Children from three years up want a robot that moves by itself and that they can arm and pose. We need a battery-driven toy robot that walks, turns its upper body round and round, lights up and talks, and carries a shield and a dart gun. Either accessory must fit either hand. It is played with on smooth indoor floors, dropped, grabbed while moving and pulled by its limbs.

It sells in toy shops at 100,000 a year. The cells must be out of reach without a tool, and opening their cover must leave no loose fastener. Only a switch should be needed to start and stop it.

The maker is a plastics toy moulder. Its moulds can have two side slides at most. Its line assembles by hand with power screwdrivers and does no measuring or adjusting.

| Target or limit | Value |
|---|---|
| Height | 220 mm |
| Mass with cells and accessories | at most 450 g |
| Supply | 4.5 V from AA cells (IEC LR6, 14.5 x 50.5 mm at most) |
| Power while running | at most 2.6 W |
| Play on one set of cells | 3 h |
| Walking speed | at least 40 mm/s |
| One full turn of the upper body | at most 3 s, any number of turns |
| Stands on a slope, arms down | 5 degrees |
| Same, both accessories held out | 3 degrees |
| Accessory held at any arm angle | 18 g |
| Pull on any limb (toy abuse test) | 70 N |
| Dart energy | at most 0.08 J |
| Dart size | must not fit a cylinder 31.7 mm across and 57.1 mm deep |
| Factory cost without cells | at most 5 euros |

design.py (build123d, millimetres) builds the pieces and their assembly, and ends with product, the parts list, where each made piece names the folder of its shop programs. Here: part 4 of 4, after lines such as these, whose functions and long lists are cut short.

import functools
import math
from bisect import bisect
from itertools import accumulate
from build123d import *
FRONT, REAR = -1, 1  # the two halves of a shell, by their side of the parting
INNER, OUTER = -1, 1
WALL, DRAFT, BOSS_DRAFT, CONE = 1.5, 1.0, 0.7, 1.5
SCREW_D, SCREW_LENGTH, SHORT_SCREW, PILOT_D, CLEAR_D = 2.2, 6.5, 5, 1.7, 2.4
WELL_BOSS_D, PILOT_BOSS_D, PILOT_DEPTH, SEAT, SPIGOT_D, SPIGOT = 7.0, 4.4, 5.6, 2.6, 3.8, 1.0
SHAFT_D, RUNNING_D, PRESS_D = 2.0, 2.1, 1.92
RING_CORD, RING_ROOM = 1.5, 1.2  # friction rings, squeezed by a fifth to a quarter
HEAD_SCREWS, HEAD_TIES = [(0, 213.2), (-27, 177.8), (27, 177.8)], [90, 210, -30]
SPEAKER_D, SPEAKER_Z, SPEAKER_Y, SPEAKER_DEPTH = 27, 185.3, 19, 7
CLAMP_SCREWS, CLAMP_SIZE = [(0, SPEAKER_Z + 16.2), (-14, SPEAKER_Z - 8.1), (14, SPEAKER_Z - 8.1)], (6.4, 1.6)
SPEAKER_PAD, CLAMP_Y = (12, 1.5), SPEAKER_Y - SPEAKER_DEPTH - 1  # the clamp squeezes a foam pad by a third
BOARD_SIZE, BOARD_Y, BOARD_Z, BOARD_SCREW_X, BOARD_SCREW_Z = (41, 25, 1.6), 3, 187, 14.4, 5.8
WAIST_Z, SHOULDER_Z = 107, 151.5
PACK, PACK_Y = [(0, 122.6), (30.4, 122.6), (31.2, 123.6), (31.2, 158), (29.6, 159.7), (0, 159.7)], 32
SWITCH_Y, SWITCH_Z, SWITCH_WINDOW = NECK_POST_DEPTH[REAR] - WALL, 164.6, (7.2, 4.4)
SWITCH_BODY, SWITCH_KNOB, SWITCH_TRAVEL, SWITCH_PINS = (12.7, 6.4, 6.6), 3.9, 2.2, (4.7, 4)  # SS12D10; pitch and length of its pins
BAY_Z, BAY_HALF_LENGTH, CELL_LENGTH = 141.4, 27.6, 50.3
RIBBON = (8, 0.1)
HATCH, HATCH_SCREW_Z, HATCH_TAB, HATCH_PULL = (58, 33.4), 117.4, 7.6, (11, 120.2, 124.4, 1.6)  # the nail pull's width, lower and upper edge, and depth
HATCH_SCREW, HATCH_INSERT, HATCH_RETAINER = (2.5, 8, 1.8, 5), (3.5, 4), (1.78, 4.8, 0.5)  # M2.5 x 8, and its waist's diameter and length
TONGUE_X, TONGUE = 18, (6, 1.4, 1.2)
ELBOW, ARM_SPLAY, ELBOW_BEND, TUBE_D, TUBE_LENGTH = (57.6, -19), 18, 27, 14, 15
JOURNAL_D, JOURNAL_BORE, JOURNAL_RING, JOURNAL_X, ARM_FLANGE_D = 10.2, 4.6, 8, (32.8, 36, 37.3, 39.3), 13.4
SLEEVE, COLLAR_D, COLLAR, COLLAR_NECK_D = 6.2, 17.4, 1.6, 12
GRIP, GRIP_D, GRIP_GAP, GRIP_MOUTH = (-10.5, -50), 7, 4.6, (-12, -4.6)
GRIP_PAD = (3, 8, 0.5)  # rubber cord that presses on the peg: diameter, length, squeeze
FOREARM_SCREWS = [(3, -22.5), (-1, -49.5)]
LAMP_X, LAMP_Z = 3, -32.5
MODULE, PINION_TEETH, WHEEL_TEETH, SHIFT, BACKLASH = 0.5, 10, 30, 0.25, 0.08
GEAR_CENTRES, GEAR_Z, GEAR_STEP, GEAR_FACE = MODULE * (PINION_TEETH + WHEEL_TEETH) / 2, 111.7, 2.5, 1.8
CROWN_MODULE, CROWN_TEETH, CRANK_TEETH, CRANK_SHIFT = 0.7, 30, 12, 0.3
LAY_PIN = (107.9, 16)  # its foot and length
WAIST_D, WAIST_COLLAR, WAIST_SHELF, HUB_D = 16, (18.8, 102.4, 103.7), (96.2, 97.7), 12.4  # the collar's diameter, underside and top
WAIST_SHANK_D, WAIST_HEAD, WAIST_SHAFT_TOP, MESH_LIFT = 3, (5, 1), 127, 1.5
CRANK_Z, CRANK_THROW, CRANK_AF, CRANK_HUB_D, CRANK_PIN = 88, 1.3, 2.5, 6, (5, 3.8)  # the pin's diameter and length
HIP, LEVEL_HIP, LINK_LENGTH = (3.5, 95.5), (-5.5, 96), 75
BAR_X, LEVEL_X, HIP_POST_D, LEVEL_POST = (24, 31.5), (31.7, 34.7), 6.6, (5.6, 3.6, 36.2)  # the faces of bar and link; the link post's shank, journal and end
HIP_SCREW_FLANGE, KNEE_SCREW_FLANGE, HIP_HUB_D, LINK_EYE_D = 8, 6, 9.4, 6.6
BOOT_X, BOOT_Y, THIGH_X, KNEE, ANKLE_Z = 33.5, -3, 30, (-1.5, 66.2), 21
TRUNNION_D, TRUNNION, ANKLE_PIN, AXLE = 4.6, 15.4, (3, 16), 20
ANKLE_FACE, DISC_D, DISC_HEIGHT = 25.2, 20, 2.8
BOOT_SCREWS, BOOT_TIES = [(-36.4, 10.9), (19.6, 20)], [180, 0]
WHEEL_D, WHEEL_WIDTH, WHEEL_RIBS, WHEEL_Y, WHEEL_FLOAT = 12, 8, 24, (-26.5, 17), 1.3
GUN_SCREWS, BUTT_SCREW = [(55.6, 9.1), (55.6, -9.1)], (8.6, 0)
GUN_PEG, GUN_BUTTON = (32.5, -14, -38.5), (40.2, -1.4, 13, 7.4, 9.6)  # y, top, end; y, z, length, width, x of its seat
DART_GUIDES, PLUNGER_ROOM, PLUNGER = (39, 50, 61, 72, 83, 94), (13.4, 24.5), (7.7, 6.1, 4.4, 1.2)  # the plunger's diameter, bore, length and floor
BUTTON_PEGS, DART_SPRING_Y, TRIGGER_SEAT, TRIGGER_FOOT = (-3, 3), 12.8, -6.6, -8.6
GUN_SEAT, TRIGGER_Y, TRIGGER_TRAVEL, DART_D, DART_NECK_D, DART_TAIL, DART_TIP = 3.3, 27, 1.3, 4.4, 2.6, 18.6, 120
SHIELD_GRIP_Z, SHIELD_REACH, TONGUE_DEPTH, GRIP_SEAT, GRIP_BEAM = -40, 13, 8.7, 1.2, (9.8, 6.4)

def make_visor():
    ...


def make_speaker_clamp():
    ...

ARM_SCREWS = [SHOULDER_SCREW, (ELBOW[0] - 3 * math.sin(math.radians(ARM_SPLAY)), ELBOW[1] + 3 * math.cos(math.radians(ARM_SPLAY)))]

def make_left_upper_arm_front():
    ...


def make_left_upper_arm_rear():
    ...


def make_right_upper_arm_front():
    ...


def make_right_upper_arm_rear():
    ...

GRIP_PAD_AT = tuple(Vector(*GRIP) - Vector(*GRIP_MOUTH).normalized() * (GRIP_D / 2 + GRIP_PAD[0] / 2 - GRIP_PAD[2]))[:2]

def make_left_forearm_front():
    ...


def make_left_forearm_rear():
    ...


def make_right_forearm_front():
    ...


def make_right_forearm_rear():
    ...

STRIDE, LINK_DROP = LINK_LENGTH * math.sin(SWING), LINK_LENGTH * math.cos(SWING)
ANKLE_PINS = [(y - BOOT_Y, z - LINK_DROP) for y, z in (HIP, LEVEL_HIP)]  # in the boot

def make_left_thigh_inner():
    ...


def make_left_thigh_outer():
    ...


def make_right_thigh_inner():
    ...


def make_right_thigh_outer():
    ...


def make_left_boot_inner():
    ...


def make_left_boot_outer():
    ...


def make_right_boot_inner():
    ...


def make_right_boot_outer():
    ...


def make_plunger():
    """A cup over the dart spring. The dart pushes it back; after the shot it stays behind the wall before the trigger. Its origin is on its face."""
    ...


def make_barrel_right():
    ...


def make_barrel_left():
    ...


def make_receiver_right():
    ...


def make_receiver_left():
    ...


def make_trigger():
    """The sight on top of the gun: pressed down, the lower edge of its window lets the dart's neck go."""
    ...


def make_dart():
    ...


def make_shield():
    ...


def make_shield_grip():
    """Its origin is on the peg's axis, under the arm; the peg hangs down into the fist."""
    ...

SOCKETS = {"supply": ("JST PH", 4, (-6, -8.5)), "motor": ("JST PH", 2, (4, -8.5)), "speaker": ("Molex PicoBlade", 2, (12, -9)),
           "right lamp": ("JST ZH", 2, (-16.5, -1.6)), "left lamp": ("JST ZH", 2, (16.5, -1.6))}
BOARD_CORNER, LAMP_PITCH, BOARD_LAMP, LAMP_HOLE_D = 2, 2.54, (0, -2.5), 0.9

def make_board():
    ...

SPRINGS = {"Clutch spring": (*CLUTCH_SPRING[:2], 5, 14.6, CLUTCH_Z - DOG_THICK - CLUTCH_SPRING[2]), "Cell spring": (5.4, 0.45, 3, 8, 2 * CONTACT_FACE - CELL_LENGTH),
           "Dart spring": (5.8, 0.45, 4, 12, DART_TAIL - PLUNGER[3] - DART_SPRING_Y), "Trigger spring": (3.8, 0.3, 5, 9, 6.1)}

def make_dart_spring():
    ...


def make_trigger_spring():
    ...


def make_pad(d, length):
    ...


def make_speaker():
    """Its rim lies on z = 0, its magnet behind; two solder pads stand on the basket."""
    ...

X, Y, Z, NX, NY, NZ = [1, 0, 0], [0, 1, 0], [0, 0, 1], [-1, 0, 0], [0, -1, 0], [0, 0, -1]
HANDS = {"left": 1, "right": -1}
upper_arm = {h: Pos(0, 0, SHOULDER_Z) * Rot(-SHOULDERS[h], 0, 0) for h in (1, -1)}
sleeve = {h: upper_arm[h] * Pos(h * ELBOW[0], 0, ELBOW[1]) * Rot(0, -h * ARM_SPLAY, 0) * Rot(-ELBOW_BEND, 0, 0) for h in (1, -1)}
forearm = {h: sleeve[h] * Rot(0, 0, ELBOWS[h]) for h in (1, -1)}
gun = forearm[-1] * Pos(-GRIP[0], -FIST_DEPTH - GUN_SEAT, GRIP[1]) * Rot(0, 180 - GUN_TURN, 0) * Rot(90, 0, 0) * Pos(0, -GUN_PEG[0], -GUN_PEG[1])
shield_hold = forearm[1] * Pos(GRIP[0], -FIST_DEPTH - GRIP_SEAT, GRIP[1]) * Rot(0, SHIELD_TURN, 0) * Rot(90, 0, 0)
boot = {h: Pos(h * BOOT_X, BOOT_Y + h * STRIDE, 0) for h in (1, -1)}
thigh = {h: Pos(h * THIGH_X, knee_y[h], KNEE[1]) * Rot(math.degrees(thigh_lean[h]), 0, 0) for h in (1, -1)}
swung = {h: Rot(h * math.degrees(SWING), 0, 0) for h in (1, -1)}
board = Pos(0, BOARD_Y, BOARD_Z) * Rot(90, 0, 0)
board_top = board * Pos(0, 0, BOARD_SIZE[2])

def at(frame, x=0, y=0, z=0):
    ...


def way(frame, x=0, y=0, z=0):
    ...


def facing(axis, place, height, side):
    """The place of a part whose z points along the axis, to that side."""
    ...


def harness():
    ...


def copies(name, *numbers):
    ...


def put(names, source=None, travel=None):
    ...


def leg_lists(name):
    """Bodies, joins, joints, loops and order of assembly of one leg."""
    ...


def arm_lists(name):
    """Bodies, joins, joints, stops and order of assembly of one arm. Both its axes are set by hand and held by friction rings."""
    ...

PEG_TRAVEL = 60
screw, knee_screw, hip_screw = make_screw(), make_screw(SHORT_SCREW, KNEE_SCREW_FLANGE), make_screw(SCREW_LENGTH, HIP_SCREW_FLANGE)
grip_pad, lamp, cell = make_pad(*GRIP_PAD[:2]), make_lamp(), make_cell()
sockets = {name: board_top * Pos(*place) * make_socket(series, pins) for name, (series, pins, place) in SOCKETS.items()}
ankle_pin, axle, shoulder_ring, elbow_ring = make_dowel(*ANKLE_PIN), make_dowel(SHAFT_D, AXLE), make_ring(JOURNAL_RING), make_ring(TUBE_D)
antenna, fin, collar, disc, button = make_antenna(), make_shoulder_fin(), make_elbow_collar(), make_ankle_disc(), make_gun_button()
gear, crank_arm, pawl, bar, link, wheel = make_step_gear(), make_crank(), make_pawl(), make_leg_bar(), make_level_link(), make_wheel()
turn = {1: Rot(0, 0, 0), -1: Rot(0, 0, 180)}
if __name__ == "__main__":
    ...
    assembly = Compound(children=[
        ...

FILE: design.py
        *[facing("y", place, SEAT, REAR) * screw for place in HEAD_SCREWS],  # Helmet screw
        Pos() * make_visor(),  # Visor-1
        *[turn[h] * antenna for h in (1, -1)],  # Antenna
        Pos(0, SPEAKER_Y, SPEAKER_Z) * Rot(90, 0, 0) * make_speaker(),  # Speaker-1
        facing("y", (0, SPEAKER_Z), SPEAKER_Y - SPEAKER_DEPTH, FRONT) * make_pad(*SPEAKER_PAD),  # Speaker pad-1
        Pos(0, CLAMP_Y, SPEAKER_Z) * make_speaker_clamp(),  # Speaker clamp-1
        *[facing("y", place, CLAMP_Y - CLAMP_SIZE[1], FRONT) * screw for place in CLAMP_SCREWS],  # Clamp screw
        board * make_board(),  # Board-1
        *[board_top * Pos(x, BOARD_SCREW_Z) * screw for x in (-BOARD_SCREW_X, BOARD_SCREW_X)],  # Board screw
        sockets["supply"],  # Supply socket-1
        sockets["motor"],  # Motor socket-1
        sockets["speaker"],  # Speaker socket-1
        *[sockets[f"{name} lamp"] for name in ("right", "left")],  # Lamp socket
        board_top * Pos(*BOARD_LAMP) * lamp,  # Lamp-1
        *[forearm[h] * Pos(h * LAMP_X, 0, LAMP_Z + 1) * Rot(180, 0, 90) * lamp for h in (1, -1)],  # Lamp
        upper_arm[1] * make_left_upper_arm_front(),  # Left upper arm front-1
        upper_arm[1] * make_left_upper_arm_rear(),  # Left upper arm rear-1
        upper_arm[-1] * make_right_upper_arm_front(),  # Right upper arm front-1
        upper_arm[-1] * make_right_upper_arm_rear(),  # Right upper arm rear-1
        *[upper_arm[h] * turn[h] * fin for h in (1, -1)],  # Shoulder fin
        *[upper_arm[h] * facing("x", (0, 0), h * (JOURNAL_X[2] + JOURNAL_X[3]) / 2, h) * shoulder_ring for h in (1, -1)],  # Shoulder ring
        *[sleeve[h] * Pos(0, 0, RING_ROOM / 2 - SLEEVE) * elbow_ring for h in (1, -1)],  # Elbow ring
        *[sleeve[h] * Pos(0, 0, -SLEEVE) * turn[h] * collar for h in (1, -1)],  # Elbow collar
        *[forearm[h] * facing("y", (h * GRIP_PAD_AT[0], GRIP_PAD_AT[1]), -GRIP_PAD[1] / 2, REAR) * grip_pad for h in (1, -1)],  # Grip pad
        forearm[1] * make_left_forearm_front(),  # Left forearm front-1
        forearm[1] * make_left_forearm_rear(),  # Left forearm rear-1
        forearm[-1] * make_right_forearm_front(),  # Right forearm front-1
        forearm[-1] * make_right_forearm_rear(),  # Right forearm rear-1
        *[frame[h] * facing("y", (h * x, z), SEAT, REAR) * screw for h in (1, -1) for frame, places in ((upper_arm, ARM_SCREWS), (forearm, FOREARM_SCREWS)) for x, z in places],  # Arm screw
        *[Pos(h * sum(BAR_X) / 2, *HIP) * swung[h] * bar for h in (1, -1)],  # Leg bar
        *[Pos(h * sum(LEVEL_X) / 2, *LEVEL_HIP) * swung[h] * link for h in (1, -1)],  # Level link
        *[facing("x", HIP, h * (BAR_X[1] + 0.1), h) * hip_screw for h in (1, -1)],  # Hip screw
        thigh[1] * make_left_thigh_inner(),  # Left thigh inner-1
        thigh[1] * make_left_thigh_outer(),  # Left thigh outer-1
        thigh[-1] * make_right_thigh_inner(),  # Right thigh inner-1
        thigh[-1] * make_right_thigh_outer(),  # Right thigh outer-1
        *[boot[h] * facing("x", KNEE, h * side * TRUNNION, h * side) * knee_screw for h in (1, -1) for side in (INNER, OUTER)],  # Knee screw
        boot[1] * make_left_boot_inner(),  # Left boot inner-1
        boot[1] * make_left_boot_outer(),  # Left boot outer-1
        boot[-1] * make_right_boot_inner(),  # Right boot inner-1

        boot[-1] * make_right_boot_outer(),  # Right boot outer-1
        *[boot[h] * facing("x", place, -h * SEAT, -h) * screw for h in (1, -1) for place in BOOT_SCREWS],  # Boot screw
        *[boot[h] * facing("x", place, h * ((sum(faces) - ANKLE_PIN[1]) / 2 - BOOT_X), h) * ankle_pin for h in (1, -1) for place, faces in zip(ANKLE_PINS, (BAR_X, LEVEL_X))],  # Ankle pin
        *[boot[h] * turn[h * side] * Pos(ANKLE_FACE, 0, ANKLE_Z) * disc for h in (1, -1) for side in (INNER, OUTER)],  # Ankle disc
        *[boot[h] * Pos(0, y, WHEEL_D / 2) * wheel for h in (1, -1) for y in WHEEL_Y],  # Wheel
        *[boot[h] * facing("x", (y, WHEEL_D / 2), -AXLE / 2, 1) * axle for h in (1, -1) for y in WHEEL_Y],  # Axle
        gun * make_barrel_right(),  # Barrel right-1
        gun * make_barrel_left(),  # Barrel left-1
        gun * make_receiver_right(),  # Receiver right-1
        gun * make_receiver_left(),  # Receiver left-1
        *[gun * facing("x", place, SEAT, 1) * screw for place in (BUTT_SCREW, *GUN_SCREWS)],  # Gun screw
        *[gun * Pos(0, *GUN_BUTTON[:2]) * turn[h] * Pos(GUN_BUTTON[4], 0, 0) * button for h in (1, -1)],  # Gun button
        gun * Pos(0, TRIGGER_Y, 0) * make_trigger(),  # Trigger-1
        gun * Pos(0, TRIGGER_Y, TRIGGER_SEAT) * Rot(180, 0, 0) * make_trigger_spring(),  # Trigger spring-1
        gun * make_dart(),  # Dart-1
        gun * Pos(0, DART_TAIL, 0) * make_plunger(),  # Plunger-1
        gun * facing("y", (0, 0), DART_SPRING_Y, 1) * make_dart_spring(),  # Dart spring-1
        shield_hold * make_shield_grip(),  # Shield grip-1
        shield_hold * Pos(0, -SHIELD_REACH, GRIP_BEAM[1] / 2 - SHIELD_GRIP_Z) * make_shield(),  # Shield-1
    ])

    WHITE, GREEN, GREY, BLACK, CLEAR_GREEN, NATURAL = "#f4f3f0 plastic", "#4fbf26 plastic", "#505358 plastic", "#18181a plastic", "#0b4a22 translucent plastic", "#ece8dc plastic"
    SIDES = ("Left", "Right")
    MADE = [("ABS", WHITE, ["Helmet front", "Helmet rear", "Torso front", "Torso rear", "Hatch", "Pelvis front", "Pelvis rear", "Speaker clamp", "Elbow collar", "Receiver left",
                            "Receiver right", "Trigger", "Shield", "Shield grip",
                            *(f"{side} {half}" for side in SIDES for half in ("upper arm front", "upper arm rear", "thigh inner", "thigh outer", "boot inner", "boot outer"))]),
            ("ABS", GREEN, ["Chest V", "Shoulder fin", "Ankle disc", "Gun button"]),
            ("ABS", GREY, ["Antenna", "Badge", "Pelvis plate", "Barrel left", "Barrel right"]),
            ("ABS", BLACK, ["Gearbox tray", "Gearbox lid", "Leg bar", "Level link"]),
            ("PC", CLEAR_GREEN, ["Visor", *(f"{side} forearm {half}" for side in SIDES for half in ("front", "rear"))]),
            ("PP", WHITE, ["Dart"]),
            ("acetal (POM)", NATURAL, ["Motor pinion", "Step gear", "Long step gear", "Output gear", "Clutch dog", "Crown wheel", "Crank pinion", "Pawl", "Plunger"]),
            ("acetal (POM)", BLACK, ["Crank", "Wheel", "Left hip bracket", "Right hip bracket"]),
            ("cold-heading steel C10C", "nickel", ["Waist shaft"]), ("free-cutting steel 11SMnPb30", "nickel", ["Crank shaft"]),
            ("steel DC01", "nickel", ["Bridge contact", "End contact"]), ("stainless steel 304", "stainless steel", ["Clutch spring", "Dart spring", "Trigger spring"]),
            ("spring steel", "nickel", ["Cell spring"]), ("FR4", "green", ["Board"])]
    MOTOR, SWITCH = "brushed DC motor, size 130, 4.5 V 2 W, knurled shaft", "slide switch SS12D10, 2 A"
    pieces = {name: {"folder": name.lower().replace(" ", "_"), "material": material, "finish": finish} for material, finish, names in MADE for name in names}
    pieces["Pawl"]["flexible"] = True
    pieces |= {f"{place} screw": {"bought": f"TAPPING {SCREW_D}x{SCREW_LENGTH}"}
               for place in ("Pelvis", "Gearbox", "Torso", "Helmet", "Clamp", "Board", "Arm", "Boot", "Gun")}
    pieces |= {name: {"bought": f"washer-head tapping screw {SCREW_D} x {length}, flange {flange}", "material": "steel", "finish": "zinc steel", "grams": grams,
                      "threads": [{"male": True, "d": SCREW_D, "pitch": -0.99, "from": [0, 0, 0], "to": [0, 0, -length]}]}
               for name, length, flange, grams in (("Knee screw", SHORT_SCREW, KNEE_SCREW_FLANGE, 0.3), ("Hip screw", SCREW_LENGTH, HIP_SCREW_FLANGE, 0.5))}
    pieces |= {"Hatch screw": {"bought": f"captive pan-head screw M{HATCH_SCREW[0]} x {HATCH_SCREW[1]}, waisted", "material": "steel", "finish": "zinc steel", "grams": 0.4,
                               "threads": [{"male": True, "d": HATCH_SCREW[0], "pitch": 0.45, "from": [0, 0, -HATCH_SCREW[3]], "to": [0, 0, -HATCH_SCREW[1]]}]},
               "Hatch retainer": {"bought": f"retaining washer for captive screws M{HATCH_SCREW[0]}", "material": "PA6", "finish": NATURAL, "grams": 0.01, "flexible": True},
               "Hatch insert": {"bought": f"INSERT M{HATCH_SCREW[0]}x{HATCH_INSERT[1]}"},
               "Ribbon": {"bought": f"polyester ribbon {RIBBON[0]} mm", "material": "fabric", "finish": "#c0281e plastic", "grams": 0.1},
               "Cell": {"bought": "CELL AA", "grams": 23},
               "Grip pad": {"bought": f"silicone cord {GRIP_PAD[0]} mm, 60 Shore A, cut {GRIP_PAD[1]} long", "material": "silicone", "finish": "black rubber", "grams": 0.07},
               "Speaker pad": {"bought": f"self-adhesive foam pad {SPEAKER_PAD[0]} x {SPEAKER_PAD[1]}", "material": "foam", "finish": "black rubber", "grams": 0.02},
               **{name: {"bought": f"ISO2338 {d:g}x{length}"} for name, d, length in (("Lay pin", SHAFT_D, LAY_PIN[1]), ("Ankle pin", *ANKLE_PIN), ("Axle", SHAFT_D, AXLE))},
               "Shoulder ring": {"bought": f"ORING {JOURNAL_RING}x{RING_CORD}"},
               "Elbow ring": {"bought": f"ORING {TUBE_D}x{RING_CORD}", "material": "silicone"},  # 70 and 50 Shore A
               "Motor": {"bought": MOTOR, "material": "steel", "finish": "zinc steel", "grams": 16},
               "Rotor": {"bought": MOTOR, "material": "steel", "finish": "steel", "grams": 0.9},
               "Switch": {"bought": SWITCH, "material": "steel", "finish": BLACK, "grams": 1.3},
               "Slider": {"bought": SWITCH, "material": "PA6", "finish": "#e02a1c plastic", "grams": 0.1},
               "Capacitor": {"bought": "ceramic disc capacitor 100 nF 50 V", "material": "copper", "finish": "#d9772b plastic", "grams": 0.2},
               "Speaker": {"bought": "speaker 27 mm, 8 ohm 0.25 W", "material": "steel", "finish": BLACK, "grams": 5},
               "Lamp": {"bought": "LED lamp 3 mm, green, 10 mA", "material": "copper", "finish": "clear", "grams": 0.15}}
    pieces |= {piece: {"bought": f"{SOCKETS[name][0]} {SOCKETS[name][1]}-pin connector, header and plug, {amps} A", "material": "brass", "finish": NATURAL, "grams": grams}
               for piece, name, amps, grams in (("Supply socket", "supply", 2, 0.5), ("Motor socket", "motor", 2, 0.3), ("Speaker socket", "speaker", 1, 0.1),
                                                ("Lamp socket", "left lamp", 1, 0.15))}

    legs, arms = [leg_lists(name) for name in HANDS], [arm_lists(name) for name in HANDS]
    STAGE = -WHEEL_TEETH / PINION_TEETH
    TRAIN = ["waist", "fourth gear", "third gear", "second gear", "first gear", "rotor"]
    TRAIN_COPIES = ["Output gear-1", "Long step gear-1", *copies("Step gear", 3, 2, 1), "Motor pinion-1"]
    SOCKET_COPIES = ["Supply socket-1", "Motor socket-1", "Speaker socket-1", *copies("Lamp socket", 1, 2)]
    TORSO = [*(f"{name}-1" for name in ("Torso rear", "Torso front", "Chest V", "Badge", "Hatch", "Hatch screw", "Hatch retainer", "Hatch insert", "Ribbon", "Switch", "Gearbox tray",
                                        "Gearbox lid", "Lay pin", "Motor", "Capacitor", "Helmet rear", "Helmet front", "Visor", "Speaker", "Speaker pad", "Speaker clamp", "Board", "Lamp")),
             *SOCKET_COPIES, *copies("Torso screw", 1, 2, 3, 4),
             *(c for name in ("Cell", "Cell spring", "Helmet screw", "Clamp screw") for c in copies(name, 1, 2, 3)),
             *(c for name in ("Bridge contact", "End contact", "Antenna", "Board screw", "Gearbox screw") for c in copies(name, 1, 2))]
    plunger_range = [PLUNGER_ROOM[0] + PLUNGER[2] - DART_TAIL, PLUNGER_ROOM[1] - DART_TAIL]
    SPRUNG_CONTACTS = [("Cell spring-2", "Bridge contact-2", X), ("Cell spring-3", "Bridge contact-1", NX), ("Cell spring-1", "End contact-1", NX)]
    gun_x, gun_y, gun_z = way(gun, x=1), way(gun, y=1), way(gun, z=1)

    product = {
        "name": "Fighter walking toy robot with shield and gun",
        "yearly": 100000,
        "pieces": pieces,
        # Crown wheel and dog are no part of the shaft: the clutch holds them to the output gear until it slips
        # Its spring gives 22 to 25 N on flanks of 30 degrees at r 5.2, and the dog's lugs rub at r 4.8. Gears, clutch, journal and pawls are greased:
        # it slips at 0.12 N m with a friction of 0.15, at 0.10 with 0.1, and at 0.21 if it runs dry (0.3); it would lock only from 0.55.
        "bodies": {"pelvis": ["Pelvis rear-1", "Pelvis front-1"], "torso": TORSO, "slider": ["Slider-1"], "crank": ["Crank shaft-1", "Crank pinion-1", "Crank-1", "Crank-2"],
                   "waist shaft": ["Waist shaft-1", "Output gear-1", "Clutch dog-1", "Clutch spring-1", "Crown wheel-1"],
                   **{body: [gear] for body, gear in zip(TRAIN[1:5], TRAIN_COPIES[1:5])},
                   "rotor": ["Rotor-1", "Motor pinion-1"], **{body: members for limb in legs + arms for body, members in limb["bodies"].items()},
                   "shield": ["Shield-1", "Shield grip-1"],
                   "gun": ["Barrel left-1", "Barrel right-1", "Receiver left-1", "Receiver right-1", "Dart spring-1", "Trigger spring-1", *copies("Gun button", 1, 2),
                           *copies("Gun screw", 1, 2, 3)], "trigger": ["Trigger-1"], "plunger": ["Plunger-1"], "dart": ["Dart-1"]},
        # The speaker's pad is self-adhesive; switch, ribbon and forearm lamps sit in hot melt; the other glued pieces are solvent cemented. The hatch's insert is heat set.
        # The hexagon carries the crank's torque, and knurls hold the output gear and the motor pinion. All that is pressed is also shut in.
        "joins": [["Pelvis plate-1", "Pelvis front-1", "glue"], ["Chest V-1", "Torso front-1", "glue"], ["Badge-1", "Torso front-1", "glue"], ["Visor-1", "Helmet front-1", "glue"],
                  ["Switch-1", "Torso rear-1", "glue"], ["Speaker pad-1", "Speaker-1", "glue"], ["Ribbon-1", "Torso rear-1", "glue"], ["Hatch insert-1", "Torso rear-1", "press"],
                  ["Hatch retainer-1", "Hatch screw-1", "press"],
                  *([pawl_copy, "Pelvis front-1", "press"] for pawl_copy in copies("Pawl", 1, 2)),
                  ["Crank pinion-1", "Crank shaft-1", "press"], ["Output gear-1", "Waist shaft-1", "press"], ["Motor pinion-1", "Rotor-1", "press"], ["Capacitor-1", "Motor-1", "solder"],
                  *([plate, "Torso rear-1", "press"] for name in ("Bridge contact", "End contact")
                    for plate in copies(name, 1, 2)), *([spring, plate, "solder"] for spring, plate, _ in SPRUNG_CONTACTS),
                  *([part, "Board-1", "solder"] for part in ("Lamp-1", *SOCKET_COPIES)),
                  ["Gun button-1", "Receiver right-1", "glue"], ["Gun button-2", "Receiver left-1", "glue"], ["Shield grip-1", "Shield-1", "glue"],
                  *(join for limb in legs + arms for join in limb["joins"])],
        # The motor turns the waist shaft against the torso: "waist" is that angle, and "waist shaft" the shaft's own in the pelvis.
        # While the robot walks the two cancel, and the chest faces forward; while the shaft stands, "waist" turns the upper body.
        # The torso itself runs in the pelvis on the gearbox's journal, not on the shaft
        # Shield and gun fit either fist, and can be turned about their pegs against the pads
        "joints": [{"name": "waist shaft", "type": "hinge", "on": "pelvis", "moves": "waist shaft", "at": [0, 0, WAIST_SHELF[1]], "axis": Z},
                   {"name": "waist", "type": "hinge", "on": "waist shaft", "moves": "torso", "at": [0, 0, WAIST_Z - 1], "axis": NZ},
                   {"name": "crank", "type": "hinge", "on": "pelvis", "moves": "crank", "at": [0, 0, CRANK_Z], "axis": X},
                   *({"name": body, "type": "hinge", "on": "torso", "moves": body, "at": [0, y, GEAR_Z + k * GEAR_STEP], "axis": Z}
                     for k, (body, y) in enumerate(zip(TRAIN[1:], (GEAR_CENTRES, 0, GEAR_CENTRES, 0, -GEAR_CENTRES)), 1)),
                   {"name": "switch", "type": "slide", "on": "torso", "moves": "slider", "at": [0, SWITCH_Y, SWITCH_Z], "axis": NX, "range": [0, SWITCH_TRAVEL],
                    "holds_by": ["Slider-1", "Switch-1"]},
                   *(joint for limb in legs + arms for joint in limb["joints"]),
                   {"name": "shield", "type": "slide", "on": "left forearm", "moves": "shield", "at": at(shield_hold, z=-12), "axis": way(shield_hold, z=1),
                    "range": [0, PEG_TRAVEL], "comes_out": True, "holds_by": ["Grip pad-1", "Shield grip-1"]},
                   {"name": "gun", "type": "slide", "on": "right forearm", "moves": "gun", "at": at(gun, 0, GUN_PEG[0], -28), "axis": gun_z, "range": [0, PEG_TRAVEL],
                    "comes_out": True, "holds_by": ["Grip pad-2", "Receiver right-1"]},
                   {"name": "trigger", "type": "slide", "on": "gun", "moves": "trigger", "at": at(gun, y=TRIGGER_Y), "axis": way(gun, z=-1), "range": [0, TRIGGER_TRAVEL]},
                   {"name": "plunger", "type": "slide", "on": "gun", "moves": "plunger", "at": at(gun, y=DART_TAIL - 2), "axis": gun_y, "range": plunger_range},
                   {"name": "dart", "type": "slide", "on": "gun", "moves": "dart", "at": at(gun, y=60), "axis": gun_y, "range": [0, 84],
                    "after": {"right shoulder": 75, "trigger": TRIGGER_TRAVEL}, "comes_out": True, "holds_by": ["Trigger-1", "Dart-1"]}],
        "stops": [*(stop for arm in arms for stop in arm["stops"]), *({"joint": "switch", "at": end, "between": ["Slider-1", "Switch-1"]} for end in (0, SWITCH_TRAVEL)),
                  {"joint": "trigger", "at": 0, "between": ["Trigger-1", "Receiver left-1"]},
                  {"joint": "trigger", "at": TRIGGER_TRAVEL, "between": ["Trigger-1", "Barrel left-1"]},
                  *({"joint": "plunger", "at": end, "between": ["Plunger-1", "Barrel left-1"]} for end in plunger_range)],
        "followers": [{"joint": "plunger", "between": ["Plunger-1", "Dart-1"], "toward": 1}],
        "loops": [loop for leg in legs for loop in leg["loops"]],
        # The waist shaft is a differential. With the motor forward, Pawl-1 holds the chest to the front and the crank walks the legs.
        # With the motor reversed, Pawl-2 holds the crank, and the gearbox carries the upper body round the standing shaft.
        # Pawl-1 has a square catch, which stops the chest as it swings back to the front at full speed. Neither pawl is a dead stop:
        # forced by hand, the chest passes Pawl-1 at 0.2 N m (0.3 dry), and the crank passes Pawl-2 at 0.035 N m.
        "couples": [{"follows": "waist shaft", "drive": "crank", "ratio": -CRANK_TEETH / CROWN_TEETH, "between": ["Crown wheel-1", "Crank pinion-1"]},
                    *({"follows": TRAIN[k + 1], "drive": TRAIN[k], "ratio": STAGE, "between": [TRAIN_COPIES[k + 1], TRAIN_COPIES[k]]} for k in range(5))],
        "bends": [["Pawl-1", "Gearbox tray-1"], ["Pawl-2", "Crank pinion-1"]],
        # The plunger pushes the dart with 4.3 to 0.9 N over 5.9 mm, and the dart flies on by itself at about 4 m/s.
        "springs": [{"copy": "Trigger spring-1", "from": ["trigger", at(gun, 0, TRIGGER_Y, TRIGGER_SEAT)],
                     "to": ["gun", at(gun, 0, TRIGGER_Y, TRIGGER_SEAT - SPRINGS["Trigger spring"][4])]},
                    {"copy": "Dart spring-1", "from": ["gun", at(gun, y=DART_SPRING_Y)], "to": ["plunger", at(gun, y=DART_TAIL - PLUNGER[3])]}],
        # 0.8 mN m at 7000 rpm through 243:1 and five meshes of 90% give 0.11 N m at the waist shaft; the clutch slips at about 0.12.
        # At that the output gear's teeth bear 27 MPa, and those of crown wheel and crank pinion 21.
        # The same motor turns the crank, at 430 degrees a second with up to 0.034 N m, of which walking and the pawl ask about 0.018.
        "drives": [{"joint": "waist", "by": ["Motor-1", "Rotor-1"], "rated": 0.1, "peak": 0.12, "speed": 172}],
        "tools": [{"on": f"{name.capitalize()} forearm front-1", "at": at(forearm[h], h * GRIP[0], 0, GRIP[1]), "payload_kg": 0.018} for name, h in HANDS.items()],
        # The wheels roll only while their foot swings forward. When it pushes back, the axle floats forward in its slot
        # and the ribs catch on the edge of their window: 46 mm a turn of the crank, less 5 of lost motion
        "rolls": {"along": NY, "wheels": [[f"{name} {end} wheel", f"Wheel-{2 * i + k + 1}"] for i, name in enumerate(HANDS) for k, end in enumerate(("front", "rear"))]},
        # One rail: 4.5 V from three AA cells, 0.45 A running and 1.2 A at stall. Red and black lead to pins 1 and 2 of J1, then come a 0.75 A resettable fuse,
        # Q6, which blocks reversed cells, and on pins 3 and 4 the slide switch, which cuts the whole rail.
        # The bridge Q2 to Q5 (4 A) drives the motor from J2 by the blue and white leads. U1 reads its current at the shunt R5, and stops it after half a second over 0.8 A.
        # U1 times walking and turning, and flashes the visor's lamp and, from J4 and J5, the forearms'.
        # It calls music, stories and shots from the voice chip U2, which holds 170 seconds and drives the speaker from J3.
        # A dab of hot melt anchors each lead beside its solder joint
        "cables": harness(),
        # The gearbox is stacked from above, and each leg from its inner side in a nest. The pelvis front, lying on its face, takes pawls, legs and gearbox in turn.
        "order": [{"group": "motor", "steps": [put(["Motor-1", "Rotor-1"]), put("Motor pinion-1", NZ, 15), put("Capacitor-1", NY, 10)]},
                  {"group": "gearbox", "steps": [put("Waist shaft-1"),
                                                 *(put(part, Z, 45) for part in ("Crown wheel-1", "Clutch spring-1", "Clutch dog-1", "Gearbox tray-1", "Output gear-1", "Lay pin-1",
                                                                                 *TRAIN_COPIES[1:5], "Gearbox lid-1", copies("Gearbox screw", 1, 2), "@motor"))]},
                  *(step for leg in legs for step in leg["order"]),
                  {"group": "crank shaft", "steps": [put("Crank shaft-1"), put("Crank pinion-1", X, 30)]},
                  {"group": "legs", "steps": [put("@left leg"), put("@crank shaft", NX, 20), put("@right leg", NX, 20)]},
                  put("Pelvis front-1"), put(copies("Pawl", 1, 2), Y, 25), {"put": ["@legs"], "path": [[0, 9, 0], [0, 0, -4], [0, 35, 0]]},
                  {"put": ["@gearbox"], "path": [[0, 0, MESH_LIFT], [0, 40, 0]]},
                  put("Pelvis rear-1", Y, 40), put(copies("Pelvis screw", 1, 2, 3), Y, 25), put("Pelvis plate-1", NY, 10),
                  *({"group": plate, "steps": [put(plate), put(spring, side, 10)]} for spring, plate, side in SPRUNG_CONTACTS),
                  {"group": "back", "steps": [put("Torso rear-1"), put("Hatch insert-1", Y, 15), *(put(f"@{plate}", Y, 35) for _, plate, _ in SPRUNG_CONTACTS), put("End contact-2", Y, 25),
                                              put(["Switch-1", "Slider-1"], NY, 35)]},
                  put("@back", Y, 40), *(step for arm in arms for step in arm["order"]), put("Torso front-1", NY, 130), put(copies("Torso screw", 1, 2, 3, 4), Y, 35),
                  put(["Chest V-1", "Badge-1"], NY, 25),
                  {"group": "board", "steps": [put("Board-1"), put(["Lamp-1", *SOCKET_COPIES], NY, 10)]},
                  {"group": "nape", "steps": [put("Helmet rear-1"), put("Speaker-1", NY, 25), put("Speaker pad-1", NY, 15), put("Speaker clamp-1", NY, 20),
                                              put(copies("Clamp screw", 1, 2, 3), NY, 20), put("@board", NY, 15), put(copies("Board screw", 1, 2), NY, 15),
                                              put(copies("Antenna", 1, 2), NY, 15)]},
                  {"group": "face", "steps": [put("Helmet front-1"), put("Visor-1", Y, 40)]},
                  put("@nape", Y, 45), put("@face", NY, 45), put(copies("Helmet screw", 1, 2, 3), Y, 35),
                  put("Ribbon-1", Y, 30), put("Cell-2", Y, 30), put(copies("Cell", 1, 3), Y, 20), put("Hatch retainer-1", Y, 8),
                  {"put": ["Hatch-1"], "turn": {"at": [0, PACK_Y - WALL, BAY_Z + HATCH[1] / 2], "axis": X, "angle": 6}, "path": [[0, 0, -TONGUE[2] - 0.4], [0, 10, 0]]},
                  put("Hatch screw-1", Y, 10),
                  {"group": "plunger", "steps": [put("Plunger-1"), put("Dart spring-1", way(gun, y=-1), 10)]},
                  {"group": "gun", "steps": [put("Barrel left-1"), put("@plunger", gun_x, 15), put("Trigger-1", gun_x, 15), put("Barrel right-1", gun_x, 15),
                                             put("Receiver left-1", way(gun, x=-1), 15), put("Trigger spring-1", gun_x, 15),
                                             put("Receiver right-1", gun_x, 15), put(copies("Gun screw", 1, 2, 3), gun_x, 15), put("Gun button-1", gun_x, 8),
                                             put("Gun button-2", way(gun, x=-1), 8),
                                             {**put("Dart-1", gun_y, 90), "aside": {"Trigger-1": way(gun, z=-TRIGGER_TRAVEL)}}]},
                  {"group": "shield", "steps": [put("Shield-1"), put("Shield grip-1", way(shield_hold, y=1), 15)]},
                  put("@gun", gun_z, 30), put("@shield", way(shield_hold, z=1), 30)],
        "show": [{"move": {"switch": SWITCH_TRAVEL}, "light": True, "seconds": 0.4}, {"move": {"crank": 720, "waist": -288, "roll": 8 * STRIDE}, "seconds": 2, "steady": True},
                 {"move": {"waist": 72}, "seconds": 2.1, "steady": True},
                 {"move": {"right shoulder": 75, "left shoulder": -20, "left elbow": 20, "right elbow": -15}, "seconds": 1}, {"move": {"trigger": TRIGGER_TRAVEL}, "seconds": 0.3},
                 {"move": {"dart": 60}, "seconds": 0.4}],
        "spec": {"grams": 415, "size": [None, None, 220], "volts": 4.5, "watts": 2.6, "run_hours": 3},
    }
